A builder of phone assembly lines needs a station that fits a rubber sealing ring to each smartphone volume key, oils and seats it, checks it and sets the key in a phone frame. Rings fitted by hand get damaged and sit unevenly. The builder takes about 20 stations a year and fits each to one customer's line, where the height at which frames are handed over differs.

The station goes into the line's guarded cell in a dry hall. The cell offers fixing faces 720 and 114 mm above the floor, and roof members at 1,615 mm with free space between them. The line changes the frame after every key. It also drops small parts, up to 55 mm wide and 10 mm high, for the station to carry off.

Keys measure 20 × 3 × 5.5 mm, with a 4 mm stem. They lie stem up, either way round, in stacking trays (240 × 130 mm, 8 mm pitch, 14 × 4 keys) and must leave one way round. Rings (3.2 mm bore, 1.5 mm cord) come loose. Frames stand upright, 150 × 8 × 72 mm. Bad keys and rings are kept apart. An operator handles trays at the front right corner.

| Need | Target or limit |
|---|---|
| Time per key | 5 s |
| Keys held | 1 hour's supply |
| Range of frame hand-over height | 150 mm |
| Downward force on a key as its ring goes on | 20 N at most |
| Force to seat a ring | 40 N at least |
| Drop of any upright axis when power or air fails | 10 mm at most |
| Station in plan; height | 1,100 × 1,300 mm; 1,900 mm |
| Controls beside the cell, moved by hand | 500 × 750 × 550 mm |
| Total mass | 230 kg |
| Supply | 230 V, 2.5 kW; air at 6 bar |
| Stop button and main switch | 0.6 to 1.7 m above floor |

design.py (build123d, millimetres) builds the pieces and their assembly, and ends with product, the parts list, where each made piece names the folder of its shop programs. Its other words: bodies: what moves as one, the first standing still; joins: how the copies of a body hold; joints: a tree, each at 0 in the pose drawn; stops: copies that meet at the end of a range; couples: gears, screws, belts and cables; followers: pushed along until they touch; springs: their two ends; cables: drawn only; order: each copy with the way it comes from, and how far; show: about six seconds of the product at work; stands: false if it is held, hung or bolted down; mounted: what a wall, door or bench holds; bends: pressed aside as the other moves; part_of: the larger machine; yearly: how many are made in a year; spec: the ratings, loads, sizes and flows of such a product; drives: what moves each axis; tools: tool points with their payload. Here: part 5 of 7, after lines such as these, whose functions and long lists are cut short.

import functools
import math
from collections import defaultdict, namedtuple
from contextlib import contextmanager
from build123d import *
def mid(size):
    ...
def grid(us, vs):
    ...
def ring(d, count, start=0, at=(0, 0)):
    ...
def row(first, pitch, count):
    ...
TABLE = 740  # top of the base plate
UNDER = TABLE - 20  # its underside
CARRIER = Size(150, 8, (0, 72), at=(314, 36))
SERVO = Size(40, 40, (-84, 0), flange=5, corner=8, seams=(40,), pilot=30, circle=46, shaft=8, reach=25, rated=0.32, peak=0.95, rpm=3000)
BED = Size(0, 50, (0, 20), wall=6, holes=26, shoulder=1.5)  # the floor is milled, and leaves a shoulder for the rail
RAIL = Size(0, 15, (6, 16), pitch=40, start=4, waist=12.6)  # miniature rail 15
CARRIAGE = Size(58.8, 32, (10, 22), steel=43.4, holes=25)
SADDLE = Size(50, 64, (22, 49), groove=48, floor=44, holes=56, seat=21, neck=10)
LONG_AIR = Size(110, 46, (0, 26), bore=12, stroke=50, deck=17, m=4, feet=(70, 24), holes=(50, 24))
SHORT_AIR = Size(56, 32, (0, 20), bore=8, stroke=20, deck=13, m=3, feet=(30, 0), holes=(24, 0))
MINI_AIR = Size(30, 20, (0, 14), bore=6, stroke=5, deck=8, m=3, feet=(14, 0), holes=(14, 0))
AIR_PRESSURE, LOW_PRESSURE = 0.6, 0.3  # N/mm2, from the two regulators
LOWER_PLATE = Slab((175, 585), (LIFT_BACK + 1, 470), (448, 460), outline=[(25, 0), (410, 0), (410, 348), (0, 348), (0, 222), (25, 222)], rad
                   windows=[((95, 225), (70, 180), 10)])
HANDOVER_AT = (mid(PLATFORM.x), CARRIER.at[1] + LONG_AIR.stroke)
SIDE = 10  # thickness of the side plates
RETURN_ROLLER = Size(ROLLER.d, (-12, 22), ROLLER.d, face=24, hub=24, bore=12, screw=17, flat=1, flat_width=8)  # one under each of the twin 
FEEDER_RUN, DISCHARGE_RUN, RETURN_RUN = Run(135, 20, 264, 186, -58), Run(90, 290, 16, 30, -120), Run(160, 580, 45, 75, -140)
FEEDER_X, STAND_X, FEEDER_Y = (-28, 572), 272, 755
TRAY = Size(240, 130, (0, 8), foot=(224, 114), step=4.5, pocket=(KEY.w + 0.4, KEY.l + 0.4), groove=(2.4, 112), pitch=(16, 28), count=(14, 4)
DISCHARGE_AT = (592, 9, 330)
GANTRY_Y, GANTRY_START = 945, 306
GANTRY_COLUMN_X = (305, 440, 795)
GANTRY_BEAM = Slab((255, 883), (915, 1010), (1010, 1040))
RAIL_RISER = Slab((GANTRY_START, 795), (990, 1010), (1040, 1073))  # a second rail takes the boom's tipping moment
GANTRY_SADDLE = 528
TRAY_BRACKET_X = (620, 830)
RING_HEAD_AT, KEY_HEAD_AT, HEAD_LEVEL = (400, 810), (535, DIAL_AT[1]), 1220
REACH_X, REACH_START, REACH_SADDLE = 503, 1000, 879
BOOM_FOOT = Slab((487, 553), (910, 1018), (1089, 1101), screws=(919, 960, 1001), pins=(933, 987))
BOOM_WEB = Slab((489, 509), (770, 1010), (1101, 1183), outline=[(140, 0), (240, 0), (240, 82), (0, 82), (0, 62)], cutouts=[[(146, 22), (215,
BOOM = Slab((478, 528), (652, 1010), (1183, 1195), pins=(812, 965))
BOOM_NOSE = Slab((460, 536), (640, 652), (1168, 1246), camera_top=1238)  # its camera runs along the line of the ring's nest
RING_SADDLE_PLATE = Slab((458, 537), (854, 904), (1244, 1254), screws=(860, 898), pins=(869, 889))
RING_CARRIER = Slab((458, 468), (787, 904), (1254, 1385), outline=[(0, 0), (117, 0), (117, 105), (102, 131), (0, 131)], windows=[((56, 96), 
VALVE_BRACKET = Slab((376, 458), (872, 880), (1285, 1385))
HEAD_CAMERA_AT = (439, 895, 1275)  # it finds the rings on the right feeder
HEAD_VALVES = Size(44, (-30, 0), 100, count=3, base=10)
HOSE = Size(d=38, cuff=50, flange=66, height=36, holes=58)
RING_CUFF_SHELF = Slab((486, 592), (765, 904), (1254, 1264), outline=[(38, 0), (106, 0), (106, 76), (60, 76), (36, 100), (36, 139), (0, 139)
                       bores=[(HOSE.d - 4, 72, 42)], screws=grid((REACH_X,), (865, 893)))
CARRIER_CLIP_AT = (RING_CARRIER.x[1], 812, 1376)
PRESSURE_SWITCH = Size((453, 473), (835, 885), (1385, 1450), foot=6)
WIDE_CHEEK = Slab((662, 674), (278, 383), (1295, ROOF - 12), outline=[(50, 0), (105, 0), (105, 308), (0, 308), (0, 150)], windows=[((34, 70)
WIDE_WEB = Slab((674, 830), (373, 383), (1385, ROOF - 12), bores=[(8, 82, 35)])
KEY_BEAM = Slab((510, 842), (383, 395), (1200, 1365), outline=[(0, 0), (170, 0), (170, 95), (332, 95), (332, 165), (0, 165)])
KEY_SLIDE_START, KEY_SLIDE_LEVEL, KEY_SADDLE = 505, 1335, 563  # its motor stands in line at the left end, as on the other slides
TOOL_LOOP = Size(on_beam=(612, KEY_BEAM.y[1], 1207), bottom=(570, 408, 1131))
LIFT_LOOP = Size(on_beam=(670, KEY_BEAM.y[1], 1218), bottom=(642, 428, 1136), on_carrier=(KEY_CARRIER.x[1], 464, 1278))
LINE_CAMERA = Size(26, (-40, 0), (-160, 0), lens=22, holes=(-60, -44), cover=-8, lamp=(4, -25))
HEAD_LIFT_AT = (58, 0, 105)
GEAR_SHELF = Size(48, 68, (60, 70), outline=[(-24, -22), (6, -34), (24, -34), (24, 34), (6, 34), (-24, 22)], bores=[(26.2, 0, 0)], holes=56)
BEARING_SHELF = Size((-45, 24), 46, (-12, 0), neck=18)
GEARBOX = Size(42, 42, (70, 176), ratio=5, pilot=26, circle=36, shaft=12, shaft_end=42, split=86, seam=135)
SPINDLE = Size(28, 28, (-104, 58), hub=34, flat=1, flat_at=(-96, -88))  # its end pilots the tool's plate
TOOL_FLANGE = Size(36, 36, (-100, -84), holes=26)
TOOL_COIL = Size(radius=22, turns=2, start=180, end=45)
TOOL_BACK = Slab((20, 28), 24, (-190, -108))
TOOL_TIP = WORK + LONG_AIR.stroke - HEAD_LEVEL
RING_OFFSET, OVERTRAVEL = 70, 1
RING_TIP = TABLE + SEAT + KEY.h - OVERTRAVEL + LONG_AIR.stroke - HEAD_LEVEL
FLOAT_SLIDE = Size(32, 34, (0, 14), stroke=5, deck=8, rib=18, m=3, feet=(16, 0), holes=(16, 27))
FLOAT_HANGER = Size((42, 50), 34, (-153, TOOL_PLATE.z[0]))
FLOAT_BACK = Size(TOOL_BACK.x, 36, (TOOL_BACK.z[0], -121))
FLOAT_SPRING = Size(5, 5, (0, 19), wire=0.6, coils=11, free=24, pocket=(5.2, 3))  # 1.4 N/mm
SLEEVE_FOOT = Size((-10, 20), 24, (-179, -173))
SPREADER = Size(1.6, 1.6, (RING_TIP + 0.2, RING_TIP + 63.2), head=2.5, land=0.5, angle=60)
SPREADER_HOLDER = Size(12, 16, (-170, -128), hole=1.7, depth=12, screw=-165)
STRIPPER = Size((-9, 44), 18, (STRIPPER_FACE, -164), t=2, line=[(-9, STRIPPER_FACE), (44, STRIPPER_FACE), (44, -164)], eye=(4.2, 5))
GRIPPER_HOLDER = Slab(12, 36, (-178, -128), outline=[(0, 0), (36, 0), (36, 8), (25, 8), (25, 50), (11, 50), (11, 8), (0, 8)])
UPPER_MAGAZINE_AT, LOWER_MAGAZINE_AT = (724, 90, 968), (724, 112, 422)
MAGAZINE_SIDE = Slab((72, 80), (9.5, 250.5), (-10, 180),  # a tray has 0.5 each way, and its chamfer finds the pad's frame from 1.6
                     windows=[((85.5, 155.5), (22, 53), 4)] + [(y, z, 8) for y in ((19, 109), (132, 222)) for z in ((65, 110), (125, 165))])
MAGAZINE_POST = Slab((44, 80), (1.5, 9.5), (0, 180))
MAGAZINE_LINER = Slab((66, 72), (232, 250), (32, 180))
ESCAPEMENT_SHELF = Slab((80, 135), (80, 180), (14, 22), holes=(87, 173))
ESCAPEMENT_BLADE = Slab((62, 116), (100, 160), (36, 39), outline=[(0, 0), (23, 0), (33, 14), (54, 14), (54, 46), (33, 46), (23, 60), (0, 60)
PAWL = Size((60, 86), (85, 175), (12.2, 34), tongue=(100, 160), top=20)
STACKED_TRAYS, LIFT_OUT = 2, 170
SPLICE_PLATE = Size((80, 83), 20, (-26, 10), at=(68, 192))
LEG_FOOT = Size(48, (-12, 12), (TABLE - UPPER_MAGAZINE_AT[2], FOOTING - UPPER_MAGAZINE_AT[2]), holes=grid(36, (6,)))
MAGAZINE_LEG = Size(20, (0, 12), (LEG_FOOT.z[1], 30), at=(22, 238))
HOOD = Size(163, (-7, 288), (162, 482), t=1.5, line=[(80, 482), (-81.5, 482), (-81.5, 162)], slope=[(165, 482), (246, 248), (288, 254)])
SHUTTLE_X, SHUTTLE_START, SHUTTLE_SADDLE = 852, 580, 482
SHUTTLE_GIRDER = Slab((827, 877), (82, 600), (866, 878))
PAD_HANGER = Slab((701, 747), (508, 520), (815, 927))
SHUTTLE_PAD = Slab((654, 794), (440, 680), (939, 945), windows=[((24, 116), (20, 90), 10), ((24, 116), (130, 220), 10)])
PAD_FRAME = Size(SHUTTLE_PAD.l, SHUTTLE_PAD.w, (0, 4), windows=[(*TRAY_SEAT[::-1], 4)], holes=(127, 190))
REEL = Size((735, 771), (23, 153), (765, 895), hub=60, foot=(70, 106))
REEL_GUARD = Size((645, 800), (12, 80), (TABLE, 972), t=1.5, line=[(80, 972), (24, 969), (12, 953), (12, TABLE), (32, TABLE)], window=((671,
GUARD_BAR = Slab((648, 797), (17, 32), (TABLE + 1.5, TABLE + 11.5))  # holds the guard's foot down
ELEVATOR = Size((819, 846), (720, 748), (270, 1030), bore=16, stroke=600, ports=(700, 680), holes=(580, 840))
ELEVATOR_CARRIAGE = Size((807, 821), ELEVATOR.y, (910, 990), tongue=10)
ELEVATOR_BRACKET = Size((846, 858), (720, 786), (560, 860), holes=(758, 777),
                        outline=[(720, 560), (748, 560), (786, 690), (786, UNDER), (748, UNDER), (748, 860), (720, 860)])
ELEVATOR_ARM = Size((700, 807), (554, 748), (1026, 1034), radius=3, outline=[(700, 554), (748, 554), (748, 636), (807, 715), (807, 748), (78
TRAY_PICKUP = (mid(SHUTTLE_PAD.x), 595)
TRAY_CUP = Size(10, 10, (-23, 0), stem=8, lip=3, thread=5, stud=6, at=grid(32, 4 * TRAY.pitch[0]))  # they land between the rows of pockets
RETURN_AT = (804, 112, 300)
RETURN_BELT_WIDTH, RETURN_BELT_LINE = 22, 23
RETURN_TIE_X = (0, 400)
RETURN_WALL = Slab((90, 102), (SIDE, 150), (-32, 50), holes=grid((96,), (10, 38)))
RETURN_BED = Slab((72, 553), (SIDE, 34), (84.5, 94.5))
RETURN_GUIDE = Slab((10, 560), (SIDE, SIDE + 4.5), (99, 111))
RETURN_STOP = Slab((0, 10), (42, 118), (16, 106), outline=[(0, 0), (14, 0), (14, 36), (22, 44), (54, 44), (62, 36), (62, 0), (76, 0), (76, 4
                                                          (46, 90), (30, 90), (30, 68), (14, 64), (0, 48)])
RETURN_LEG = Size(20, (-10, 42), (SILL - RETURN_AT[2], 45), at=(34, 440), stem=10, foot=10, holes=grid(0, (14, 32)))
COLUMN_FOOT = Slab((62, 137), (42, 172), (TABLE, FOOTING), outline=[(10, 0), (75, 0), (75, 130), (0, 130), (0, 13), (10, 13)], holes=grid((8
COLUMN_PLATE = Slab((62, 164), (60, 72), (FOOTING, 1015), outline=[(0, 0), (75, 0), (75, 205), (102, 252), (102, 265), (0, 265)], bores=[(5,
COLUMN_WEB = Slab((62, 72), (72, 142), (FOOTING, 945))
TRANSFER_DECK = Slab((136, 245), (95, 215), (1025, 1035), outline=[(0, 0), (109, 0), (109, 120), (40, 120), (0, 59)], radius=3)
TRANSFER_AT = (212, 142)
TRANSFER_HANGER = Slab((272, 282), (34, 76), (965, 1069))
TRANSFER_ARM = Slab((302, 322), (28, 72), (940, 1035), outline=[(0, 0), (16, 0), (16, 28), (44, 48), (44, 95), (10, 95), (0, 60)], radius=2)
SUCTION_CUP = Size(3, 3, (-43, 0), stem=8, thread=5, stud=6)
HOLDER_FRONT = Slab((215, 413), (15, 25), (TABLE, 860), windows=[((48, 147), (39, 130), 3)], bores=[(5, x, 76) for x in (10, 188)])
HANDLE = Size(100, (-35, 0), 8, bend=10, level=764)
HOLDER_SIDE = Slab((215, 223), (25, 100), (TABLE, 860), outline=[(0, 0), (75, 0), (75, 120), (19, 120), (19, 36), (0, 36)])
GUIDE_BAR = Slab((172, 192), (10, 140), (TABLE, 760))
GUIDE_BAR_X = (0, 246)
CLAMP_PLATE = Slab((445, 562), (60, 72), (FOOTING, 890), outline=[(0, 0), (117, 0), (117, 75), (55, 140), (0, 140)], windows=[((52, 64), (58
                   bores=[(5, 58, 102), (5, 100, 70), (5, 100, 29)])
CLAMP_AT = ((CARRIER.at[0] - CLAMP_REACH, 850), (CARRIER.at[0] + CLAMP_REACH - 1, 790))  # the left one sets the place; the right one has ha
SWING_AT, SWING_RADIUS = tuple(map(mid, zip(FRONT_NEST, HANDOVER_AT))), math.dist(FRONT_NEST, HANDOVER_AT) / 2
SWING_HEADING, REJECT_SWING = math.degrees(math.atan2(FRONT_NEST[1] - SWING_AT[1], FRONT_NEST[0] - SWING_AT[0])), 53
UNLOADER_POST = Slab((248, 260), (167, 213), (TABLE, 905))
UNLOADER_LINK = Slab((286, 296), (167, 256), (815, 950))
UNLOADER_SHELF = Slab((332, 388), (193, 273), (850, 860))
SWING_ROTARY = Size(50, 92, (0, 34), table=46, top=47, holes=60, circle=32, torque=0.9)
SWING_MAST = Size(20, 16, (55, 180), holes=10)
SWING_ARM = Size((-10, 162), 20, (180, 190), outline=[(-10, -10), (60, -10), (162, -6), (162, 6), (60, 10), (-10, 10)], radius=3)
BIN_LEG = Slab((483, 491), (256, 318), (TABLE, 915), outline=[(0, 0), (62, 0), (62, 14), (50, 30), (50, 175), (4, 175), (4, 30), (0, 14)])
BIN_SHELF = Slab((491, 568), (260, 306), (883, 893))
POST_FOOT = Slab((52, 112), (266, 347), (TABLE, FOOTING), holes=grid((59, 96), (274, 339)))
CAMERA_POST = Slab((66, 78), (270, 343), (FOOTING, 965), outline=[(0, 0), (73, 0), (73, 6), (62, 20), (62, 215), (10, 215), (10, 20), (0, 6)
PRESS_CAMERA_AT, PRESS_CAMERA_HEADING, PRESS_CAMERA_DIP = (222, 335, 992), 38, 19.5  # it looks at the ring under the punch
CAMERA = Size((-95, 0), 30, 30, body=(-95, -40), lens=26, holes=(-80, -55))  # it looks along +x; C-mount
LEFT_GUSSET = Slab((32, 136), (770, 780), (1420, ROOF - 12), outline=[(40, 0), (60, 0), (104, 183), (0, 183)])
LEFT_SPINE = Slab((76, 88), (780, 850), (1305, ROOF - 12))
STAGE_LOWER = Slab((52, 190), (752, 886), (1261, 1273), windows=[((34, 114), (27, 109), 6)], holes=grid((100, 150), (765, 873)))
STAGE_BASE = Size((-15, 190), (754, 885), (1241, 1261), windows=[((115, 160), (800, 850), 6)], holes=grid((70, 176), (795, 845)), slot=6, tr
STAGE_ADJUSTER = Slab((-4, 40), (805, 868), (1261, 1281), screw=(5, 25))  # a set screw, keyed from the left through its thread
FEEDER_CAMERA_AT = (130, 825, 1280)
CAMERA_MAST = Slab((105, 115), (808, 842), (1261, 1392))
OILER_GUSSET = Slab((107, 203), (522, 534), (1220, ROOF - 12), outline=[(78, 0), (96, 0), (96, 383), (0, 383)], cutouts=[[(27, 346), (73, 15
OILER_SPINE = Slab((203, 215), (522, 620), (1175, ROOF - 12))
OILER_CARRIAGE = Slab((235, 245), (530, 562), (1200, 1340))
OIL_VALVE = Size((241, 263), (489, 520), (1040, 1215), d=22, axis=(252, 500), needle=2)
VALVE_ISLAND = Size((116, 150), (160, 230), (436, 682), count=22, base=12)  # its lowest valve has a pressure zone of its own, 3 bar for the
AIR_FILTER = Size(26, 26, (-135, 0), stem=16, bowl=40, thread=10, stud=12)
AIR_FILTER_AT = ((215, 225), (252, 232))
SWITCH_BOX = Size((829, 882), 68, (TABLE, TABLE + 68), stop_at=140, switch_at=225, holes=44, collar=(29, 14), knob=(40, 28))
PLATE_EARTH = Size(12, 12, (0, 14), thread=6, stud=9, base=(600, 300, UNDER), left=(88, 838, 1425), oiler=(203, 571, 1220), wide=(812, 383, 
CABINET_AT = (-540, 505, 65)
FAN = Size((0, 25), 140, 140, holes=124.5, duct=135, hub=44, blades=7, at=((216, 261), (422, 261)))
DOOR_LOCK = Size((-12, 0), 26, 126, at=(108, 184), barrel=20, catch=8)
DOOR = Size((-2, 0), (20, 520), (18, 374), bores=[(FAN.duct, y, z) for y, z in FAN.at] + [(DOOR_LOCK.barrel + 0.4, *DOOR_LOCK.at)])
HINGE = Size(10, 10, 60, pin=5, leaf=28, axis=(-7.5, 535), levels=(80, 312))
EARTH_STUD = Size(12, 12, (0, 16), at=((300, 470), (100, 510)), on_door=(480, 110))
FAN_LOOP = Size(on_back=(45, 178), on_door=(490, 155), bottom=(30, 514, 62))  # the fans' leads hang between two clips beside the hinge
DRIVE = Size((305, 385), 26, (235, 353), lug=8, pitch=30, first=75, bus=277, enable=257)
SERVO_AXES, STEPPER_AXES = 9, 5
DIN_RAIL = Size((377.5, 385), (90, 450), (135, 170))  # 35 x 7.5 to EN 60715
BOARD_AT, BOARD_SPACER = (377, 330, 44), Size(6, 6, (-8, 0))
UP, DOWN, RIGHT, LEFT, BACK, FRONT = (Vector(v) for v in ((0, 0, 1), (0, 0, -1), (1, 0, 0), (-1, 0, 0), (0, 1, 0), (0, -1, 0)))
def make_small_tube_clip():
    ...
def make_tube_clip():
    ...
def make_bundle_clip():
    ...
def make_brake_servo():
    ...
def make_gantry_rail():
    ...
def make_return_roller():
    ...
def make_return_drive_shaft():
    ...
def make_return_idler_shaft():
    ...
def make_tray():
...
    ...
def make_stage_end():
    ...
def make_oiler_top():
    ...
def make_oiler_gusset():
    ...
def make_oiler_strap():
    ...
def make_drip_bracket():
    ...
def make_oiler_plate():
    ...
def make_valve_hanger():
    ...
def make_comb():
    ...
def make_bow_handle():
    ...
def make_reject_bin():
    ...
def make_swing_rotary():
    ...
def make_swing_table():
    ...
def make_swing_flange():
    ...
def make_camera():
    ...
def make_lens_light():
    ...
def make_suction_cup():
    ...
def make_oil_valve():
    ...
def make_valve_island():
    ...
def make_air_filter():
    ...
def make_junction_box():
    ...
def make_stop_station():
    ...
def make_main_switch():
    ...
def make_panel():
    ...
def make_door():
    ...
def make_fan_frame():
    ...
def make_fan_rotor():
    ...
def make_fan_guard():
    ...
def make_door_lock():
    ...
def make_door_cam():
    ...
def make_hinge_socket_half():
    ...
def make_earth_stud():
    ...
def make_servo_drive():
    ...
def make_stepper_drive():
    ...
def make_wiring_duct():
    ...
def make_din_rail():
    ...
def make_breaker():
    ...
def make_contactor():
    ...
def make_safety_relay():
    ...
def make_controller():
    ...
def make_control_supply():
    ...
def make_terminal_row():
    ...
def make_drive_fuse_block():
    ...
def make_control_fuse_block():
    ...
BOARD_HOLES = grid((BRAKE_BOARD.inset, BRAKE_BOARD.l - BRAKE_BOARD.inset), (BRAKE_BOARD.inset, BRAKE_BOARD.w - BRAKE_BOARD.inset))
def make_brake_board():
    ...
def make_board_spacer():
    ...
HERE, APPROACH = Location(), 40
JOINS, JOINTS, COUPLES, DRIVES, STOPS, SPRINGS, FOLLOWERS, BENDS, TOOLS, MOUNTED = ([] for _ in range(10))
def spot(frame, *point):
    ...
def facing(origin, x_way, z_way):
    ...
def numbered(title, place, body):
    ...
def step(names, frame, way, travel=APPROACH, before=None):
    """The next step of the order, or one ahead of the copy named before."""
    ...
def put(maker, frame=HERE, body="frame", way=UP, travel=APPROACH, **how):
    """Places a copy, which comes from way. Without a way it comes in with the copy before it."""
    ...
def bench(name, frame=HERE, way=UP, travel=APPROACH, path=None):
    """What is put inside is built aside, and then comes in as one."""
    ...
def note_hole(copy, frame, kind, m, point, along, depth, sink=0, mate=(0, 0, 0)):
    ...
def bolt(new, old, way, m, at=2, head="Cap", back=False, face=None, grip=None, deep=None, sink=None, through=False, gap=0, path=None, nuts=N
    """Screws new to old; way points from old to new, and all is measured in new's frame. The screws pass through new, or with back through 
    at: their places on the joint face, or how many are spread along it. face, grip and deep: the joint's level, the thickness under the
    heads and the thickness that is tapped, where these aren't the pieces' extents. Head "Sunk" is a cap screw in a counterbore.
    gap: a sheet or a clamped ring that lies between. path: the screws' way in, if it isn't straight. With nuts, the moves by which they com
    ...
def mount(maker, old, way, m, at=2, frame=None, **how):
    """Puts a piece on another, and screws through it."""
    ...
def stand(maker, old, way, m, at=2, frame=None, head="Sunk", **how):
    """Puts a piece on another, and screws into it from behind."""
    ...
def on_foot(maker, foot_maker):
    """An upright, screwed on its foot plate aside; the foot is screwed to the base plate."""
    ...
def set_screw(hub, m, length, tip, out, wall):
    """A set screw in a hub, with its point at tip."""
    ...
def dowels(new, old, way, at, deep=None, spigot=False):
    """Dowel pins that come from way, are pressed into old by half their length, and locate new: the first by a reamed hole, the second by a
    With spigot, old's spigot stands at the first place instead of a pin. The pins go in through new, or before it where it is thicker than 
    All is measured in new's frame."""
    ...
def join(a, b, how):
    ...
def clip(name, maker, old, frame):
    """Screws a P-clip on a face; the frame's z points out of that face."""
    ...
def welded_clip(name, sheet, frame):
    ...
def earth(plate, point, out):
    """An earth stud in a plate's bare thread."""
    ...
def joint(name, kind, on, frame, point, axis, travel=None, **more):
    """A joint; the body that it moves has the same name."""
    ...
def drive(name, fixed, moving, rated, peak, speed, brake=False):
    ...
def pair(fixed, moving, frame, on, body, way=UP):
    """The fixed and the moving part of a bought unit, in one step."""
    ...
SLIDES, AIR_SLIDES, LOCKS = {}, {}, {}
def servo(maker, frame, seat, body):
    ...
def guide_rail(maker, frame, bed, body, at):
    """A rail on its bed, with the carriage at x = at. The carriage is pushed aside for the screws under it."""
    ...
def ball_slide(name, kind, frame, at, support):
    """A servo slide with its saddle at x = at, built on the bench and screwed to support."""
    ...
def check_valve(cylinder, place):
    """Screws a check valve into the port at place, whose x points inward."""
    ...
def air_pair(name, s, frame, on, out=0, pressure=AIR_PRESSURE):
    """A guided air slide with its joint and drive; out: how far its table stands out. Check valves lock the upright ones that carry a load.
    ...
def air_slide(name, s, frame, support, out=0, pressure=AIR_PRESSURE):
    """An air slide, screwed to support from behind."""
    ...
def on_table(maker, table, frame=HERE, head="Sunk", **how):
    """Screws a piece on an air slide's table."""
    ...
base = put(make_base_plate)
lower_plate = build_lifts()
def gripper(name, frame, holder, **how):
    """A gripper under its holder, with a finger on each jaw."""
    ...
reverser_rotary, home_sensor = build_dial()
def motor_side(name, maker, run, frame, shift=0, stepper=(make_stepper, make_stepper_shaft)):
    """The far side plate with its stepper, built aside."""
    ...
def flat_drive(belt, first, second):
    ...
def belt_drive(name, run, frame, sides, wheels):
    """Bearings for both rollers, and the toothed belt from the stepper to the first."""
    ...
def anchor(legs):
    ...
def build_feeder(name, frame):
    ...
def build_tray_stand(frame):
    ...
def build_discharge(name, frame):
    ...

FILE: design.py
def build_elevator(name):
    """The tray elevator's column; its screws lie under the right feeder."""
    s = ELEVATOR
    with bench(name, way=DOWN):
        bracket = put(make_elevator_bracket)
        cylinder, carriage = pair(make_elevator_cylinder, make_elevator_carriage, HERE, "frame", name, LEFT)
        bolt(cylinder, bracket, LEFT, 5, grid((mid(s.y),), s.holes), back=True, deep=10)
        LOCKS[name] = [check_valve(cylinder, facing((mid(s.x), s.y[1], z), FRONT, UP)) for z in s.ports]
    bolt(bracket, base, DOWN, 6, grid((mid(ELEVATOR_BRACKET.x),), ELEVATOR_BRACKET.holes), "Sunk", back=True, face=UNDER)
    joint(name, "slide", "frame", HERE, (s.x[0], mid(s.y), mid(ELEVATOR_CARRIAGE.z)), DOWN, (0, s.stroke))
    force = AIR_PRESSURE * math.pi * s.bore ** 2 / 4
    drive(name, cylinder, carriage, 0.75 * force, force, 800, True)
    return carriage


elevator_carriage = build_elevator("tray elevator")
build_feeder("left feeder", Pos(FEEDER_X[0], FEEDER_Y, TABLE))
build_feeder("right feeder", Pos(FEEDER_X[1], FEEDER_Y, TABLE))
build_tray_stand(Pos(STAND_X, FEEDER_Y, TABLE))
build_discharge("discharge belt", Pos(DISCHARGE_AT) * Rot(0, 0, 90))


# ---- Gantry, wide hanger and heads
HEADS, CAMERAS, CUFFS = {}, {}, []


def tool_plate(maker, flange, offset=0):
    """A tool's plate on the spindle's end, clocked by a pin; its x is measured from offset before the axis."""
    plate = mount(maker, flange, DOWN, 4, grid((offset,), TOOL_FLANGE.holes), flange.frame * Pos(-offset, 0, 0), head="Sunk")
    dowels(plate, flange, DOWN, [(offset + TOOL_FLANGE.holes / 2, 0)])
    return plate


def ring_fingers(back):
    """Sleeve, spreader and stripper, with their two slides."""
    frame = back.frame
    foot = stand(make_sleeve_foot, back, LEFT, 3, grid(14, (mid(SLEEVE_FOOT.z),)))
    outer = air_slide("stripper", MINI_AIR, frame * facing((TOOL_BACK.x[1], 0, mid(SLEEVE_FOOT.z)), DOWN, RIGHT), back)
    inner = air_slide("spreader", MINI_AIR, frame * facing((TOOL_BACK.x[0], 0, -140), UP, LEFT), back)
    sleeve = put(make_pickup_sleeve, frame, back.body, DOWN)
    join(sleeve, foot, "glue")
    holder = on_table(make_spreader_holder, inner, frame)
    BENDS.append([sleeve.name, put(make_spreader, frame, holder.body, DOWN, 70).name])
    set_screw(holder, 3, 5, (SPREADER.x[0], 0, SPREADER_HOLDER.screw), LEFT, (SPREADER_HOLDER.l - SPREADER.l) / 2)
    note_hole(holder, frame, "tapped", 3, (SPREADER_HOLDER.x[0], 0, SPREADER_HOLDER.screw), RIGHT, SPREADER_HOLDER.l)
    stripper = put(make_stripper, frame, outer.body, DOWN)
    bolt(outer, stripper, DOWN, 3, grid(*MINI_AIR.holes), "Button", back=True, grip=STRIPPER.t, deep=4.4)
    return foot


def ring_tool(name, flange):
    s, plate, body = FLOAT_SLIDE, tool_plate(make_float_plate, flange, RING_OFFSET), "ring float"
    frame, hanger = plate.frame, stand(make_float_hanger, plate, DOWN, 3)
    guide, table = pair(make_float_slide, make_float_table, frame * facing((FLOAT_HANGER.x[0], 0, FLOAT_HANGER.z[0] + s.l / 2), UP, LEFT), plate.body, body)
    bolt(guide, hanger, UP, s.m, grid(*s.feet), "Sunk", back=True, deep=s.deck - 2)
    spring = put(make_float_spring, frame * Pos(mid(FLOAT_BACK.x), 0, FLOAT_BACK.z[1] - FLOAT_SPRING.pocket[1]), plate.body, DOWN)
    with bench(name + " fingers", frame, DOWN):
        back = put(make_float_back, frame, body)
        foot = ring_fingers(back)
    bolt(table, back, DOWN, s.m, grid(*s.holes), "Sunk", back=True, deep=4.4)
    joint(body, "slide", plate.body, guide.frame, (0, 0, s.deck), RIGHT, (0, s.stroke))
    STOPS.extend({"joint": body, "at": end, "between": [table.name, guide.name]} for end in (0, s.stroke))
    SPRINGS.append({"copy": spring.name, "from": [plate.body, spot(spring.frame, 0, 0, FLOAT_SPRING.h)], "to": [body, spot(spring.frame, 0, 0, 0)]})
    return foot, spot(frame, 0, 0, RING_TIP)


def key_tool(name, flange):
    frame, back = flange.frame, stand(make_tool_back, tool_plate(make_tool_plate, flange), DOWN, 3)
    table = air_slide("key insertion", MINI_AIR, frame * facing((TOOL_BACK.x[0], 0, -140), DOWN, LEFT), back)
    with bench(name + " hand", frame, LEFT):
        holder = put(make_gripper_holder, frame, table.body)
        hand = gripper("key", frame * Pos(0, 0, GRIPPER_HOLDER.z[0]) * Rot(0, 0, 90), holder, grip=8)
    bolt(table, holder, DOWN, 3, grid(*MINI_AIR.holes), "Sunk", back=True, deep=4.4)
    return hand, spot(frame, 0, 0, TOOL_TIP)


def build_head(name, at, carrier, tool):
    """Lift, turning unit and tool, on the carrier plate."""
    frame, turn, rotor = Pos(*at, HEAD_LEVEL), name + " turn", name + " turn motor"
    slide = frame * facing(HEAD_LIFT_AT, DOWN, LEFT)
    with bench(name, way=LEFT):
        body, table = air_pair(name + " lift", LONG_AIR, slide, carrier.body)
        plate = on_table(make_lift_plate, table, frame)
        lower = stand(make_bearing_shelf, plate, LEFT, 4)
        clip(table.body, make_tube_clip, lower, frame * Rot(0, 0, TOOL_COIL.start) * facing((TOOL_COIL.radius, 0, BEARING_SHELF.z[0]), RIGHT, DOWN))
        outer, inner = pair(make_spindle_bearing_outer, make_spindle_bearing_inner, frame, table.body, turn)
        light = mount(make_ring_light, lower, UP, 3, grid((-37,), 24), head="Sunk")
        spindle = put(make_spindle, frame, turn, travel=110)
        with bench(name + " drive"):
            upper = put(make_gear_shelf, frame, table.body)
            gearbox, output = pair(make_gearbox, make_gearbox_output, frame, table.body, turn)
            sun = put(make_gearbox_input, frame, rotor, None)
            bolt(gearbox, upper, UP, 3, ring(GEARBOX.circle, 4, 45), "Sunk", back=True, deep=10)
            motor, shaft = servo(make_brake_servo, frame * facing((0, 0, GEARBOX.z[1]), RIGHT, DOWN), gearbox, rotor)
        bolt(upper, plate, LEFT, 4, grid(GEAR_SHELF.holes, (mid(GEAR_SHELF.z),)), "Sunk", back=True)
        set_screw(spindle, 4, 8, (SPINDLE.flat - GEARBOX.shaft / 2, 0, SPINDLE.z[1] - 8), LEFT, SPINDLE.l / 2 - GEARBOX.shaft / 2 + SPINDLE.flat)
        with bench(name + " tool", way=DOWN):
            flange = put(make_tool_flange, frame, turn)
            hand, tip = tool(name, flange)
            clip(turn, make_tube_clip, flange, frame * Rot(0, 0, TOOL_COIL.end) * facing((TOOL_COIL.radius, 0, TOOL_FLANGE.z[1]), LEFT, UP))
        set_screw(flange, 4, 12, (SPINDLE.flat - GEARBOX.shaft / 2, 0, mid(TOOL_FLANGE.z)), LEFT, TOOL_FLANGE.l / 2 - GEARBOX.shaft / 2 + SPINDLE.flat)
    bolt(body, carrier, UP, LONG_AIR.m, grid(*LONG_AIR.feet), "Sunk", back=True, deep=LONG_AIR.deck - 2)
    for a, b, how in ((outer, lower, "press"), (inner, spindle, "press"), (sun, shaft, "clamp")):
        join(a, b, how)
    joint(turn, "hinge", table.body, frame, (0, 0, GEARBOX.z[0]), UP, (-180, 180))
    joint(rotor, "hinge", table.body, frame, (0, 0, GEARBOX.z[1]), UP)
    COUPLES.append({"follows": rotor, "drive": turn, "ratio": GEARBOX.ratio, "between": [sun.name, output.name], "unit": True})
    drive(turn, motor, shaft, SERVO.rated * GEARBOX.ratio * 0.9, SERVO.peak * GEARBOX.ratio * 0.9, 360, True)
    TOOLS.append({"on": hand.name, "at": tip, "payload_kg": 0.5})
    HEADS[name] = frame, motor, light


def cuffs(shelf):
    s = shelf.maker.size
    for _, x, y in s.bores:
        CUFFS.append(mount(make_hose_cuff, shelf, UP, 3, ring(HOSE.holes, 2, 45), Pos(s.x[0] + x, s.y[0] + y, s.z[1]), grip=5))


def build_gantry():
    columns = [stand(make_gantry_column, base, UP, 6, frame=Pos(x, 0, 0)) for x in GANTRY_COLUMN_X]
    beam = put(make_gantry_beam)
    for column in columns:
        bolt(beam, column, UP, 6, head="Sunk")
    cross = ball_slide("ring head x", "gantry", Pos(GANTRY_START, GANTRY_Y, GANTRY_BEAM.z[1]), GANTRY_SADDLE - GANTRY_START, beam)
    riser = mount(make_rail_riser, beam, UP, 5, [(x, mid(RAIL_RISER.y)) for x in row(mid(RAIL_RISER.x) - 200, 200, 3)], head="Sunk")
    outrigger = guide_rail(make_gantry_rail, Pos(GANTRY_START, mid(RAIL_RISER.y), RAIL_RISER.z[1] - RAIL.z[0]), riser, "ring head x", GANTRY_SADDLE - GANTRY_START)
    brackets = [mount(make_tray_bracket, beam, BACK, 4, grid((5,), (1017, 1029)), Pos(x, 0, 0), grip=10) for x in TRAY_BRACKET_X]
    tray = put(make_cable_tray)
    for bracket in brackets:
        bolt(bracket, tray, DOWN, 3, grid((5,), (1036, 1076)), "Button", back=True)
    cuffs(mount(make_hose_shelf, beam, UP, 5, head="Sunk"))
    with bench("boom foot"):
        foot = put(make_boom_foot, body="ring head x")
        web = stand(make_boom_web, foot, UP, 6, [(mid(BOOM_WEB.x), y) for y in BOOM_FOOT.screws])
        dowels(foot, web, DOWN, grid((mid(BOOM_WEB.x),), BOOM_FOOT.pins))
    bolt(cross.saddle, foot, DOWN, 4, grid(BED.holes, SADDLE.holes), "Sunk", back=True)
    bolt(outrigger, foot, DOWN, 3, grid(CARRIAGE.holes, CARRIAGE.holes), "Sunk", back=True, deep=4, sink=4)
    boom = mount(make_boom, web, UP, 5, 3, head="Sunk")
    dowels(boom, web, UP, grid((mid(BOOM_WEB.x),), BOOM.pins))
    cuffs(stand(make_cuff_shelf, boom, RIGHT, 4, grid((860, 910), (mid(BOOM.z),)), sink=16))
    reach = ball_slide("ring head y", "reach", facing((REACH_X, REACH_START, BOOM.z[1]), FRONT, UP), REACH_START - REACH_SADDLE, boom)
    nose = mount(make_boom_nose, boom, FRONT, 4, head="Sunk")
    stand(make_housed_camera, nose, FRONT, 4, grid(0, LINE_CAMERA.holes), Pos(BOOM_NOSE.x[0] + LINE_CAMERA.l / 2, BOOM_NOSE.y[0], BOOM_NOSE.camera_top))
    with bench("ring carrier"):
        plate = put(make_ring_saddle_plate, body="ring head y")
        carrier = stand(make_ring_carrier, plate, UP, 4, grid((mid(RING_CARRIER.x),), RING_SADDLE_PLATE.screws))
        dowels(plate, carrier, DOWN, grid((mid(RING_CARRIER.x),), RING_SADDLE_PLATE.pins))
    bolt(reach.saddle, plate, DOWN, 4, grid(BED.holes, SADDLE.holes), "Sunk", back=True)
    build_head("ring head", RING_HEAD_AT, carrier, ring_tool)
    with bench("ring head valves", way=LEFT):
        bracket = put(make_valve_bracket, body=carrier.body)
        mount(make_head_valves, bracket, FRONT, 3, grid(0, HEAD_VALVES.h - 12), Pos(VALVE_BRACKET.x[0] + HEAD_VALVES.l / 2, VALVE_BRACKET.y[0], mid(VALVE_BRACKET.z)), grip=HEAD_VALVES.base)
        CAMERAS["head"] = stand(make_camera, bracket, UP, 3, grid(CAMERA.holes, 0), facing(HEAD_CAMERA_AT, DOWN, BACK), "Button", deep=8)
    bolt(bracket, carrier, LEFT, 4, grid((mid(VALVE_BRACKET.y),), (1330, 1370)), "Sunk", back=True)
    mount(make_pressure_switch, carrier, UP, 3, grid((mid(RING_CARRIER.x),), (840, 880)), grip=PRESSURE_SWITCH.foot)
    clip("ring carrier", make_bundle_clip, carrier, facing(CARRIER_CLIP_AT, BACK, RIGHT))
    shelf = mount(make_ring_cuff_shelf, plate, UP, 5, RING_CUFF_SHELF.screws)
    cuffs(shelf)
    clip("ring cuff", make_bundle_clip, shelf, facing((CUFFS[-1].frame.position.X, RING_CUFF_SHELF.y[0], mid(RING_CUFF_SHELF.z)), RIGHT, FRONT))


def build_wide_hanger():
    with bench("wide hanger"):
        top = put(make_wide_top)
        web = stand(make_wide_web, top, DOWN, 4)
        cheeks = [stand(make_wide_cheek, top, DOWN, 6, 3, frame=Pos(x, 0, 0)) for x in (0, WIDE_WEB.l + WIDE_CHEEK.l)]
        beam = put(make_key_beam, way=BACK)
        for cheek, way in zip(cheeks, (LEFT, RIGHT)):
            bolt(cheek, web, way, 5)
            bolt(beam, cheek, BACK, 6, head="Sunk")
        stand(make_housed_camera, beam, FRONT, 4, grid(0, LINE_CAMERA.holes), Pos(KEY_BEAM.x[0] + LINE_CAMERA.l / 2, KEY_BEAM.y[0], 1400))
        mount(make_glare_shield, beam, FRONT, 4, head="Button")
        earth(beam, PLATE_EARTH.wide, FRONT)
        mount(make_head_valves, beam, FRONT, 3, grid(0, HEAD_VALVES.h - 12), Pos(600, KEY_BEAM.y[0], 1256) * Rot(0, 90, 0), grip=HEAD_VALVES.base)
        clip("tool loop", make_tube_clip, beam, facing(TOOL_LOOP.on_beam, LEFT, BACK))
        clip("lift loop", make_small_tube_clip, beam, facing(LIFT_LOOP.on_beam, LEFT, BACK))
        slide = ball_slide("key head x", "reach", facing((KEY_SLIDE_START, KEY_BEAM.y[1], KEY_SLIDE_LEVEL), RIGHT, BACK), KEY_SADDLE - KEY_SLIDE_START, beam)
        with bench("key carrier", way=BACK):
            plate = put(make_key_saddle_plate, body="key head x")
            carrier = stand(make_key_carrier, plate, BACK, 4)
            shelf = stand(make_key_cuff_shelf, carrier, RIGHT, 4)
            clip("key carrier", make_small_tube_clip, carrier, facing(LIFT_LOOP.on_carrier, BACK, RIGHT))
        bolt(slide.saddle, plate, DOWN, 4, grid(BED.holes, SADDLE.holes), "Sunk", back=True)
        build_head("key head", KEY_HEAD_AT, carrier, key_tool)
        cuffs(shelf)
        cuffs(stand(make_wide_cuff_shelf, web, BACK, 5, head="Button"))
    MOUNTED.append(top.name)


build_gantry()


# ---- Magazines, shuttle and return conveyor
def both_sides(frame):
    """The frames of a magazine's right side and, turned round, its left."""
    return frame, frame * Pos(0, sum(MAGAZINE_SIDE.y), 0) * Rot(0, 0, 180)


def build_magazine(frame):
    back = put(make_magazine_back, frame)
    sides = [put(make_magazine_side, place, way=way) for place, way in zip(both_sides(frame), (FRONT, BACK))]
    for side, mirrored, inward in zip(sides, (0, 1), (LEFT, RIGHT)):
        shifted = lambda s: frame * Pos(-sum(s.x) * mirrored, 0, 0)
        levels = [(mid(MAGAZINE_SIDE.x) * (1 - 2 * mirrored), z) for z in (25, 105, 160)]
        bolt(back, side, BACK, 4, levels, "Button")
        post = put(make_magazine_post, shifted(MAGAZINE_POST), way=FRONT)
        bolt(post, side, FRONT, 4, [(x + sum(MAGAZINE_POST.x) * mirrored, z) for x, z in levels], "Button")
        for y in (0, sum(MAGAZINE_SIDE.y) - sum(MAGAZINE_LINER.y)):
            mount(make_magazine_liner, side, inward, 3, grid((mid(MAGAZINE_LINER.y),), (60, 135)), shifted(MAGAZINE_LINER) * Pos(0, y, 0), head="Countersunk", back=True)
    return sides


def stack_trays(name, frame, level):
    """Trays that hang by the lowest one's rim on a magazine's two blades or latches."""
    place = frame * Pos(0, mid(MAGAZINE_SIDE.y), level - TRAY.step) * Rot(0, 0, 90)
    trays = [put(make_tray, place * Pos(0, 0, k * TRAY.h), name, travel=LIFT_OUT) for k in range(STACKED_TRAYS)]
    for lower, upper in zip(trays, trays[1:]):
        join(upper, lower, "rests")
    joint(name, "slide", "frame", place, (0, 0, 0), UP, (0, LIFT_OUT), loose=True)  # they stay in while the station runs


def build_shuttle():
    end, post = on_foot(make_shuttle_end, make_shuttle_foot), stand(make_shuttle_leg, base, UP, 5)
    girder = mount(make_shuttle_girder, post, UP, 5, head="Sunk")
    bolt(end, girder, FRONT, 5, head="Sunk")
    slide = ball_slide("shuttle", "gantry", facing((SHUTTLE_X, SHUTTLE_START, SHUTTLE_GIRDER.z[1]), FRONT, UP), SHUTTLE_START - SHUTTLE_SADDLE, girder)
    with bench("shuttle arm"):
        arm = put(make_shuttle_arm, body="shuttle")
        hanger = stand(make_pad_hanger, arm, DOWN, 4)
        riser = on_table(make_pad_riser, air_slide("tray lift", LONG_AIR, facing((mid(PAD_HANGER.x), PAD_HANGER.y[1], 872), UP, BACK), hanger))
        deck = mount(make_shuttle_pad, riser, UP, 4, head="Countersunk")
        place = Pos(mid(SHUTTLE_PAD.x), mid(SHUTTLE_PAD.y), SHUTTLE_PAD.z[1])
        stand(make_pad_frame, deck, UP, 3, grid(*PAD_FRAME.holes), place, "Button")
    bolt(slide.saddle, arm, DOWN, 4, grid(BED.holes, SADDLE.holes), "Sunk", back=True)
    join(put(make_tray, place * Rot(0, 0, 90), deck.body), deck, "rests")
    TOOLS.append({"on": deck.name, "at": spot(place, 0, 0, 0), "payload_kg": 1.5})


def build_elevator_arm(carriage):
    riser = mount(make_elevator_riser, carriage, LEFT, 4, head="Sunk", deep=9)
    with bench("elevator arm", way=LEFT):
        arm, cups = put(make_elevator_arm, body=carriage.body), []
        for x, y in TRAY_CUP.at:
            cups.append(put(make_tray_cup, Pos(*TRAY_PICKUP, ELEVATOR_ARM.z[0]) * Pos(x, y, 0), arm.body, DOWN))
            note_hole(arm, cups[-1].frame, "tapped", TRAY_CUP.thread, (0, 0, 0), UP, ELEVATOR_ARM.h)
    bolt(arm, riser, UP, 4, head="Button")
    return cups

def build_upper_magazine(frame):
    stand(make_hose_reel, base, UP, 5, grid((REEL.x[1] + 10,), (REEL.foot[0] + 8, REEL.foot[1] - 8)), face=TABLE)
    with bench("upper magazine"):
        sides, legs = build_magazine(frame), []
        for side, name, stations in zip(sides, ("right", "left"), (MAGAZINE_LEG.at[:1], MAGAZINE_LEG.at)):
            legs += [mount(make_magazine_leg, side, BACK, 5, grid(0, (0, 16)), side.frame * Pos(MAGAZINE_SIDE.x[1], y, 0) * Rot(0, 0, -90), head="Sunk") for y in stations]
            shelf = stand(make_escapement_shelf, side, RIGHT, 4, grid(ESCAPEMENT_SHELF.holes, (mid(ESCAPEMENT_SHELF.z),)))
            table = air_slide(name + " escapement", MINI_AIR, side.frame * facing((105, mid(MAGAZINE_SIDE.y), ESCAPEMENT_SHELF.z[1]), LEFT, UP), shelf, MINI_AIR.stroke)
            bolt(table, put(make_escapement_blade, side.frame, table.body, RIGHT), DOWN, 3, grid(*MINI_AIR.holes), "Button", back=True, deep=4.4)
        feet = [mount(make_leg_foot, post, DOWN, 4, grid(10, (MAGAZINE_LEG.w / 2,)), head="Sunk") for post in legs]
    for foot in feet:
        bolt(foot, base, UP, 4, LEG_FOOT.holes, "Sunk")
    stack_trays("full trays", frame, ESCAPEMENT_BLADE.z[1])
    (y0, z0), (y1, z1) = HOOD.slope[:2]
    with bench("hood"):
        hood = put(make_hood, frame)
        lean = math.degrees(math.atan2(y1 - y0, z0 - z1))
        join(put(make_hood_back, frame * Pos(0, y0 - 4, z0) * Rot(lean, 0, 0), way=DOWN), hood, "weld")
        join(put(make_hood_skirt, frame, way=BACK), hood, "weld")
        cheek = put(make_hood_side, frame, way=RIGHT)
        join(cheek, hood, "weld")
    for side, sheet in zip(sides, (cheek, hood)):
        bolt(side, sheet, LEFT, 4, grid((40, 220), (171,)), "Button", back=True, grip=HOOD.t)
    with bench("reel guard", way=FRONT, travel=REEL_GUARD.y[1]):
        guard = put(make_reel_guard)
        for x, way in ((0, LEFT), (REEL_GUARD.l - REEL_GUARD.t, RIGHT)):
            join(put(make_guard_cheek, Pos(x, 0, 0), way=way), guard, "weld")
        bar = put(make_guard_bar, way=BACK, travel=REEL_GUARD.y[1])
    screws_at = [(x, mid(GUARD_BAR.y)) for x in row(mid(GUARD_BAR.x) - 65, 65, 3)]
    bolt(bar, base, UP, 5, screws_at, "Sunk", back=True, face=GUARD_BAR.z[0] - REEL_GUARD.t, gap=REEL_GUARD.t)
    for x, y in screws_at:
        note_hole(guard, HERE, "clear", 5, (x, y, TABLE), UP, REEL_GUARD.t)


def return_axle(maker, frame, body):
    """A shaft with its two rollers, built aside."""
    s, rims = RETURN_ROLLER, []
    with bench(body + " axle", frame, BACK):
        shaft = put(maker, frame, body)
        for end in (HERE, Pos(0, RETURN_RUN.width, 0) * Rot(0, 0, 180)):
            rims.append(put(make_return_roller, frame * end * Pos(0, RETURN_BELT_LINE, 0), body, FRONT, 2 * APPROACH))
            set_screw(rims[-1], 4, 6, (0, s.screw, s.bore / 2 - s.flat), UP, (s.hub - s.bore) / 2 + s.flat)
    return shaft, rims


def build_return(name, frame, magazine):
    run = RETURN_RUN
    with bench(name, way=FRONT):
        near = put(make_return_side, frame)
        ties = [stand(make_return_tie, near, BACK, 4, grid((5, 17), (10,)), frame * Pos(x, 0, 0), head="Cap") for x in RETURN_TIE_X]
        wheels, rims = zip(*(return_axle(maker, frame * Pos(x, 0, run.level), body)
                             for maker, x, body in ((make_return_drive_shaft, run.drive, name), (make_return_idler_shaft, run.idler, name + " idler"))))
        stand(make_return_bed, near, BACK, 4, 3, head="Cap")
        belts = [put(make_return_belt, frame, way=BACK, travel=run.width + APPROACH)]
        with bench("stacker", frame, BACK, run.width):
            wall = put(make_return_wall, frame)
            table = air_slide("stacker lift", LONG_AIR, frame * facing((RETURN_WALL.x[1], run.width / 2, 10), UP, RIGHT), wall)
        bolt(near, wall, FRONT, 5, RETURN_WALL.holes)
        belts.append(put(make_return_belt, frame * Pos(0, run.width - 2 * RETURN_BELT_LINE, 0), way=BACK, travel=run.width))
        far = motor_side(name, make_return_side, run, frame, run.width - SIDE)
        stand(make_return_bed, far, FRONT, 4, 3, frame * Pos(0, run.width - sum(RETURN_BED.y), 0), head="Cap")
        for tie in ties:
            bolt(tie, far, FRONT, 4, grid((5, 17), (10,)), back=True)
        bolt(far, wall, BACK, 5, RETURN_WALL.holes)
        belt_drive(name, run, frame, (near, far), wheels)
        for belt, *ends in zip(belts, *rims):
            flat_drive(belt, *ends)
        for side, way, y in ((near, BACK, 0), (far, FRONT, run.width - sum(RETURN_GUIDE.y))):
            stand(make_return_guide, side, way, 3, 3, frame * Pos(0, y, 0), "Button")
        mount(make_stacker_pad, on_table(make_stacker_riser, table, frame), UP, 4, head="Countersunk")
        stand(make_return_stop, ties[0], UP, 4, grid((mid(RETURN_STOP.x),), (49, 111)))
        legs = [mount(make_return_leg, side, FRONT, 5, grid(0, (14, 34)), frame * Pos(x, 0, 0) * place, face=0, head="Button")
                for x in RETURN_LEG.at for side, place in ((near, HERE), (far, Pos(0, run.width, 0) * Rot(0, 0, 180)))]
        with bench("lower magazine"):
            sides = build_magazine(magazine)
            for side in sides:
                mount(make_stacking_latch, side, RIGHT, 3, grid((90, 170), (24,)), face=MAGAZINE_SIDE.x[1])
        for side, rail in zip(sides, (near, far)):
            for y in SPLICE_PLATE.at:
                splice = mount(make_splice_plate, side, RIGHT, 4, [(0, 2)], side.frame * Pos(0, y, 0), head="Button")
                bolt(splice, rail, RIGHT, 4, [(0, -18)], "Button")
    anchor(legs)
    stack_trays("empty trays", magazine, PAWL.top)


build_shuttle()
tray_cups = build_elevator_arm(elevator_carriage)
build_upper_magazine(Pos(UPPER_MAGAZINE_AT))
build_wide_hanger()


# ---- Front station, hangers and air supply
CUPS = {}
SWING = Pos(*SWING_AT, UNLOADER_SHELF.z[1])


def suction_cup(arm, frame, kind, depth):
    CUPS[arm.body] = put(make_suction_cup, frame, arm.body, DOWN)
    note_hole(arm, frame, kind, SUCTION_CUP.thread, (0, 0, 0), UP, depth)


def build_unloader():
    with bench("unloader"):
        post = put(make_unloader_post)
        first = air_slide("unloader lift", LONG_AIR, facing((UNLOADER_POST.x[1], mid(UNLOADER_POST.y), 850), DOWN, RIGHT), post)
        with bench("unloader link", way=RIGHT):
            link = put(make_unloader_link, body=first.body)
            second = air_slide("unloader drop", LONG_AIR, facing((UNLOADER_LINK.x[1], SWING_AT[1], 900), DOWN, RIGHT), link)
        bolt(first, link, DOWN, LONG_AIR.m, grid(*LONG_AIR.holes), "Sunk", back=True, deep=7.4)
        with bench("unloader shelf", way=RIGHT):
            back = put(make_unloader_back, body=second.body)
            shelf = stand(make_unloader_shelf, back, RIGHT, 4)
        bolt(second, back, DOWN, LONG_AIR.m, grid(*LONG_AIR.holes), "Sunk", back=True, deep=7.4)
        case, table = pair(make_swing_rotary, make_swing_table, SWING, back.body, "unloader swing")
        bolt(case, shelf, UP, 5, grid(0, SWING_ROTARY.holes), "Sunk", back=True, deep=12)
    bolt(post, base, UP, 6, 2, "Sunk", back=True)
    with bench("swing arm"):
        flange = put(make_swing_flange, SWING * Rot(0, 0, SWING_HEADING), table.body)
        mast = stand(make_swing_mast, flange, UP, 4, grid(SWING_MAST.holes, 0))
        arm = mount(make_swing_arm, mast, UP, 4, grid(SWING_MAST.holes, 0), head="Button")
        suction_cup(arm, arm.frame * Pos(SWING_RADIUS, 0, SWING_ARM.z[0]), "tapped", SWING_ARM.h)
    bolt(flange, table, UP, 5, grid(0, SWING_ROTARY.circle), deep=8)
    joint(table.body, "hinge", back.body, SWING, (0, 0, SWING_ROTARY.h), DOWN, (0, 180))
    drive(table.body, case, table, SWING_ROTARY.torque, SWING_ROTARY.torque * 1.2, 360)


def build_front_station():
    with bench("holder"):
        front = put(make_holder_front)
        stand(make_bow_handle, front, FRONT, 4, grid(HANDLE.l, 0), Pos(mid(HOLDER_FRONT.x), HOLDER_FRONT.y[0], HANDLE.level), "Countersunk", deep=10)
        sides = [stand(make_holder_side, front, BACK, 4, grid((mid(HOLDER_SIDE.x),), (748, 768)), Pos(x, 0, 0), "Button") for x in (0, HOLDER_FRONT.l - HOLDER_SIDE.l)]
        back = put(make_holder_back, way=BACK)
        for side in sides:
            bolt(back, side, BACK, 4, head="Button")
        mount(make_holder_ledge, back, UP, 4, 4, head="Sunk")
        mount(make_comb, mount(make_comb_bar, front, UP, 4, head="Sunk"), UP, 3, grid((263, 365), (21,)), head="Button")
    bolt(front, base, UP, 5, 3, "Sunk", back=True)
    (left_x, left_z), (right_x, right_z) = CLAMP_AT
    with bench("column"):
        foot = put(make_column_foot)
        face = stand(make_column_plate, foot, UP, 5)
        left = air_slide("left clamp", SHORT_AIR, facing((left_x, COLUMN_PLATE.y[0], left_z), RIGHT, FRONT), face)
        ties = [stand(maker, face, BACK, 5, head="Button") for maker in (make_column_web, make_column_shelf)]
        rear = stand(make_column_plate, foot, UP, 5, frame=Pos(0, COLUMN_WEB.w + COLUMN_PLATE.w, 0))
        for tie in ties:
            bolt(rear, tie, BACK, 5, head="Button")
    bolt(foot, base, UP, 5, COLUMN_FOOT.holes, "Sunk")
    plate = on_foot(make_clamp_plate, make_clamp_foot)
    right = air_slide("right clamp", SHORT_AIR, facing((right_x, CLAMP_PLATE.y[0], right_z), LEFT, FRONT), plate, pressure=LOW_PRESSURE)
    for table, above in ((left, BACK), (right, FRONT)):
        bolt(table, put(make_clamp_pusher, table.frame, table.body, above, 100), DOWN, 3, grid(*SHORT_AIR.holes), "Sunk", back=True, deep=5.4)
    for x in GUIDE_BAR_X:
        bar = put(make_guide_bar, Pos(x, 0, 0), way=FRONT, travel=GUIDE_BAR.w + 20)
        bolt(bar, base, UP, 5, 2, "Sunk", back=True)
        mount(make_guide_stop, bar, UP, 4, 1, head="Sunk")
    top = mount(make_column_top, face, UP, 5, grid((74, 124), (mid(COLUMN_PLATE.y),)), head="Sunk")
    bolt(rear, top, DOWN, 5, grid((74, 124), (mid(COLUMN_PLATE.y),)), "Sunk", back=True)
    with bench("transfer"):
        deck = put(make_transfer_deck)
        bridge = on_table(make_transfer_bridge, air_slide("transfer", LONG_AIR, facing((*TRANSFER_AT, TRANSFER_DECK.z[1]), FRONT, UP), deck, LONG_AIR.stroke))
        hanger = mount(make_transfer_hanger, bridge, RIGHT, 3, head="Sunk")
        arm = on_table(make_transfer_arm, air_slide("transfer lift", SHORT_AIR, facing((TRANSFER_HANGER.x[1], mid(TRANSFER_HANGER.y), 1033), DOWN, RIGHT), hanger, SHORT_AIR.stroke))
        suction_cup(arm, Pos(HANDOVER_AT[0], CARRIER.at[1], TRANSFER_ARM.z[0]), "blind", SUCTION_CUP.stud + 2)
    bolt(deck, top, UP, 5, grid((150,), (108, 134)), "Sunk")


def build_stands():
    with bench("bin stand"):
        shelf = put(make_bin_shelf)
        legs = [mount(make_bin_leg, shelf, way, 4, frame=Pos(x, 0, 0), head="Button") for way, x in ((LEFT, 0), (RIGHT, BIN_SHELF.l + BIN_LEG.l))]
    for post in legs:
        bolt(post, base, UP, 4, 2, "Sunk", back=True)
    join(put(make_reject_bin, travel=60), shelf, "rests")
    with bench("press camera"):
        post = put(make_camera_post)
        brace = stand(make_camera_brace, post, RIGHT, 4)
        foot = mount(make_post_foot, post, DOWN, 5, head="Sunk")
        bolt(foot, brace, DOWN, 5, 1, "Sunk")
    bolt(foot, base, UP, 5, POST_FOOT.holes, "Sunk")
    with bench("camera deck"):
        deck = put(make_camera_deck)
        bracket = stand(make_camera_bracket, deck, UP, 4, frame=Pos(PRESS_CAMERA_AT) * Rot(0, 0, PRESS_CAMERA_HEADING))
        CAMERAS["press"] = stand(make_camera, bracket, UP, 3, grid(CAMERA.holes, 0), bracket.frame * Rot(0, PRESS_CAMERA_DIP, 0) * Rot(90, 0, 0), deep=8)
        join(put(make_lens_light, CAMERAS["press"].frame, way=RIGHT), CAMERAS["press"], "clamp")
    bolt(deck, post, UP, 5, grid((mid(CAMERA_POST.x),), (292, 320)), "Sunk")


def build_left_hanger():
    with bench("left hanger"):
        top = put(make_left_top)
        spine = stand(make_left_spine, top, DOWN, 6)
        earth(spine, PLATE_EARTH.left, RIGHT)
        for way, y in ((FRONT, 0), (BACK, LEFT_SPINE.w + LEFT_GUSSET.w)):
            gusset = mount(make_left_gusset, spine, way, 6, 3, Pos(0, y, 0))
            bolt(gusset, top, DOWN, 5, 2, "Sunk", back=True)
        stage = mount(make_stage_top, spine, DOWN, 6, head="Sunk")
        bolt(stage, mount(make_left_brace, spine, FRONT, 4, head="Sunk"), DOWN, 4, 1, "Sunk")
        for maker in (make_stage_middle, make_stage_lower):
            stage = mount(maker, stage, DOWN, 5, maker.size.holes, head="Sunk")
        with bench("camera stage", way=DOWN, travel=CAMERA_MAST.h + 10):
            slider = put(make_stage_base)
            mast = stand(make_camera_mast, slider, UP, 4)
            CAMERAS["feeder"] = stand(make_camera, mast, UP, 3, grid(CAMERA.holes, 0), facing(FEEDER_CAMERA_AT, DOWN, RIGHT), deep=8)
            adjuster = stand(make_stage_adjuster, slider, UP, 5)
            mount(make_stage_lid, adjuster, UP, 3, grid((4, 32), (836,)), head="Button")
            stand(make_stage_foot, mount(make_stage_end, slider, LEFT, 4, head="Sunk"), RIGHT, 4)
        bolt(slider, stage, DOWN, 5, STAGE_BASE.holes)
        (m, length), axis = STAGE_ADJUSTER.screw, (mid(STAGE_ADJUSTER.y), mid(STAGE_LOWER.z))
        note_hole(adjuster, HERE, "tapped", m, (STAGE_ADJUSTER.x[0], *axis), RIGHT, STAGE_ADJUSTER.l)
        step([numbered(f"Set screw M{m}x{length}", facing((STAGE_LOWER.x[0] - length, *axis), UP, LEFT), "frame")], HERE, LEFT, STAGE_ADJUSTER.l + length)
    MOUNTED.append(top.name)


def build_oiler():
    with bench("oiler hanger"):
        top = put(make_oiler_top)
        spine = stand(make_oiler_spine, top, DOWN, 6)
        earth(spine, PLATE_EARTH.oiler, LEFT)
        for y in (0, OILER_SPINE.w - OILER_GUSSET.w):
            gusset = stand(make_oiler_gusset, top, DOWN, 5, frame=Pos(0, y, 0))
            bolt(gusset, spine, LEFT, 5, 3, "Sunk", back=True)
        strap = mount(make_oiler_strap, spine, FRONT, 4, head="Sunk")
        mount(make_drip_bracket, strap, FRONT, 4, grid((188, 208), (1058,)), head="Sunk")
        carriage = on_table(make_oiler_carriage, air_slide("oiler", SHORT_AIR, facing((OILER_SPINE.x[1], 548, 1310), DOWN, RIGHT), spine))
        plate = mount(make_oiler_plate, carriage, FRONT, 4, grid((mid(OILER_CARRIAGE.x),), (1270, 1310)), head="Sunk")
        stand(make_oil_valve, plate, FRONT, 4, grid((OIL_VALVE.axis[0],), (1165, 1190)), deep=10)
    MOUNTED.append(top.name)


def build_supply():
    hanger = stand(make_valve_hanger, base, DOWN, 5)
    mount(make_valve_island, hanger, LEFT, 4, grid((mid(VALVE_ISLAND.y),), (VALVE_ISLAND.z[0] + 6, VALVE_ISLAND.z[1] - 6)), grip=VALVE_ISLAND.base)
    for x, y in AIR_FILTER_AT:
        note_hole(lower_plate, put(make_air_filter, Pos(x, y, LOWER_PLATE.z[0]), way=DOWN).frame, "tapped", AIR_FILTER.thread, (0, 0, 0), UP, LOWER_PLATE.h)
    bolt(put(make_junction_box, way=RIGHT, travel=480), lower_plate, UP, 5, grid((425, 465), (275,)), "Sunk", back=True, deep=10)
    earth(base, PLATE_EARTH.base, DOWN)
    for maker, y in ((make_stop_station, SWITCH_BOX.stop_at), (make_main_switch, SWITCH_BOX.switch_at)):
        bolt(put(maker, Pos(0, y, 0), way=RIGHT, travel=SWITCH_BOX.l + 10), base, UP, 4, grid((mid(SWITCH_BOX.x),), SWITCH_BOX.holes), "Sunk", back=True, deep=12)


build_supply()
build_return("return conveyor", Pos(RETURN_AT) * Rot(0, 0, 90), Pos(LOWER_MAGAZINE_AT))
build_stands()
build_unloader()
build_front_station()
build_left_hanger()
build_oiler()


# ---- Cabinet
BOX = Pos(CABINET_AT)


def build_panel():
    panel = put(make_panel, BOX)
    for k in range(SERVO_AXES + STEPPER_AXES):
        mount(make_servo_drive if k < SERVO_AXES else make_stepper_drive, panel, LEFT, 3, grid(0, (DRIVE.z[0] + 5, DRIVE.z[1] - 5)),
              BOX * Pos(0, DRIVE.first + k * DRIVE.pitch, 0), head="Button", grip=3)
    mount(make_wiring_duct, panel, LEFT, 4, head="Button", grip=2)
    rail = mount(make_din_rail, panel, LEFT, 4, 3, head="Button", grip=1)
    for maker in (make_breaker, make_contactor, make_safety_relay, make_controller, make_control_supply, make_terminal_row):
        join(put(maker, BOX, way=BACK, travel=DIN_RAIL.w), rail, "clamp")
    for maker in (make_drive_fuse_block, make_control_fuse_block):
        s = maker.size
        mount(maker, panel, LEFT, 3, grid((s.y[0] + s.lug / 2, s.y[1] - s.lug / 2), (mid(s.z),)), head="Button", grip=s.foot)
    frame = BOX * facing(BOARD_AT, FRONT, LEFT)
    for x, y in BOARD_HOLES:
        put(make_board_spacer, frame * Pos(x, y, 0))
    mount(make_brake_board, panel, UP, 3, BOARD_HOLES, frame, face=-BOARD_SPACER.h, head="Button")
    return panel


def build_door():
    with bench("door", path=[[0, 0, HINGE.h / 3 + 1], [0, DOOR_LOCK.catch + 1, 0], [-APPROACH, 0, 0]]):
        door = put(make_door, BOX, "door")
        for z in HINGE.levels:
            join(put(make_hinge_socket_half, BOX * Pos(*HINGE.axis, z), "door", BACK), door, "weld")
        join(put(make_earth_stud, BOX * facing((0, *EARTH_STUD.on_door), UP, RIGHT), "door"), door, "weld")
        welded_clip("door", door, BOX * facing((DOOR.x[1], *FAN_LOOP.on_door), FRONT, RIGHT))
        for y, z in FAN.at:
            fan, _ = pair(make_fan_frame, make_fan_rotor, BOX * Pos(0, y, z), "door", "door", RIGHT)
            guard = put(make_fan_guard, fan.frame, "door", LEFT)
            bolt(fan, guard, RIGHT, 4, grid(FAN.holes, FAN.holes), "Button", back=True, nuts=[[[APPROACH, 0, 0]]] * 4)
            for u, v in grid(FAN.holes, FAN.holes):
                note_hole(door, fan.frame, "clear", 4, (0, u, v), LEFT, DOOR.l)
        lock = stand(make_door_lock, door, LEFT, 3, grid(0, DOOR_LOCK.h - 40), BOX * Pos(0, *DOOR_LOCK.at), head="Button", face=DOOR.x[0], deep=8)
        put(make_door_cam, lock.frame, "door lock", RIGHT)
    joint("door", "hinge", "frame", BOX, (*HINGE.axis, HINGE.levels[0]), DOWN, (0, 252), after={"door lock": 90}, holds_by="hand")
    joint("door lock", "hinge", "door", lock.frame, (0, 0, 0), RIGHT, (0, 90), holds_by=[lock.name, "Door cam-1"])
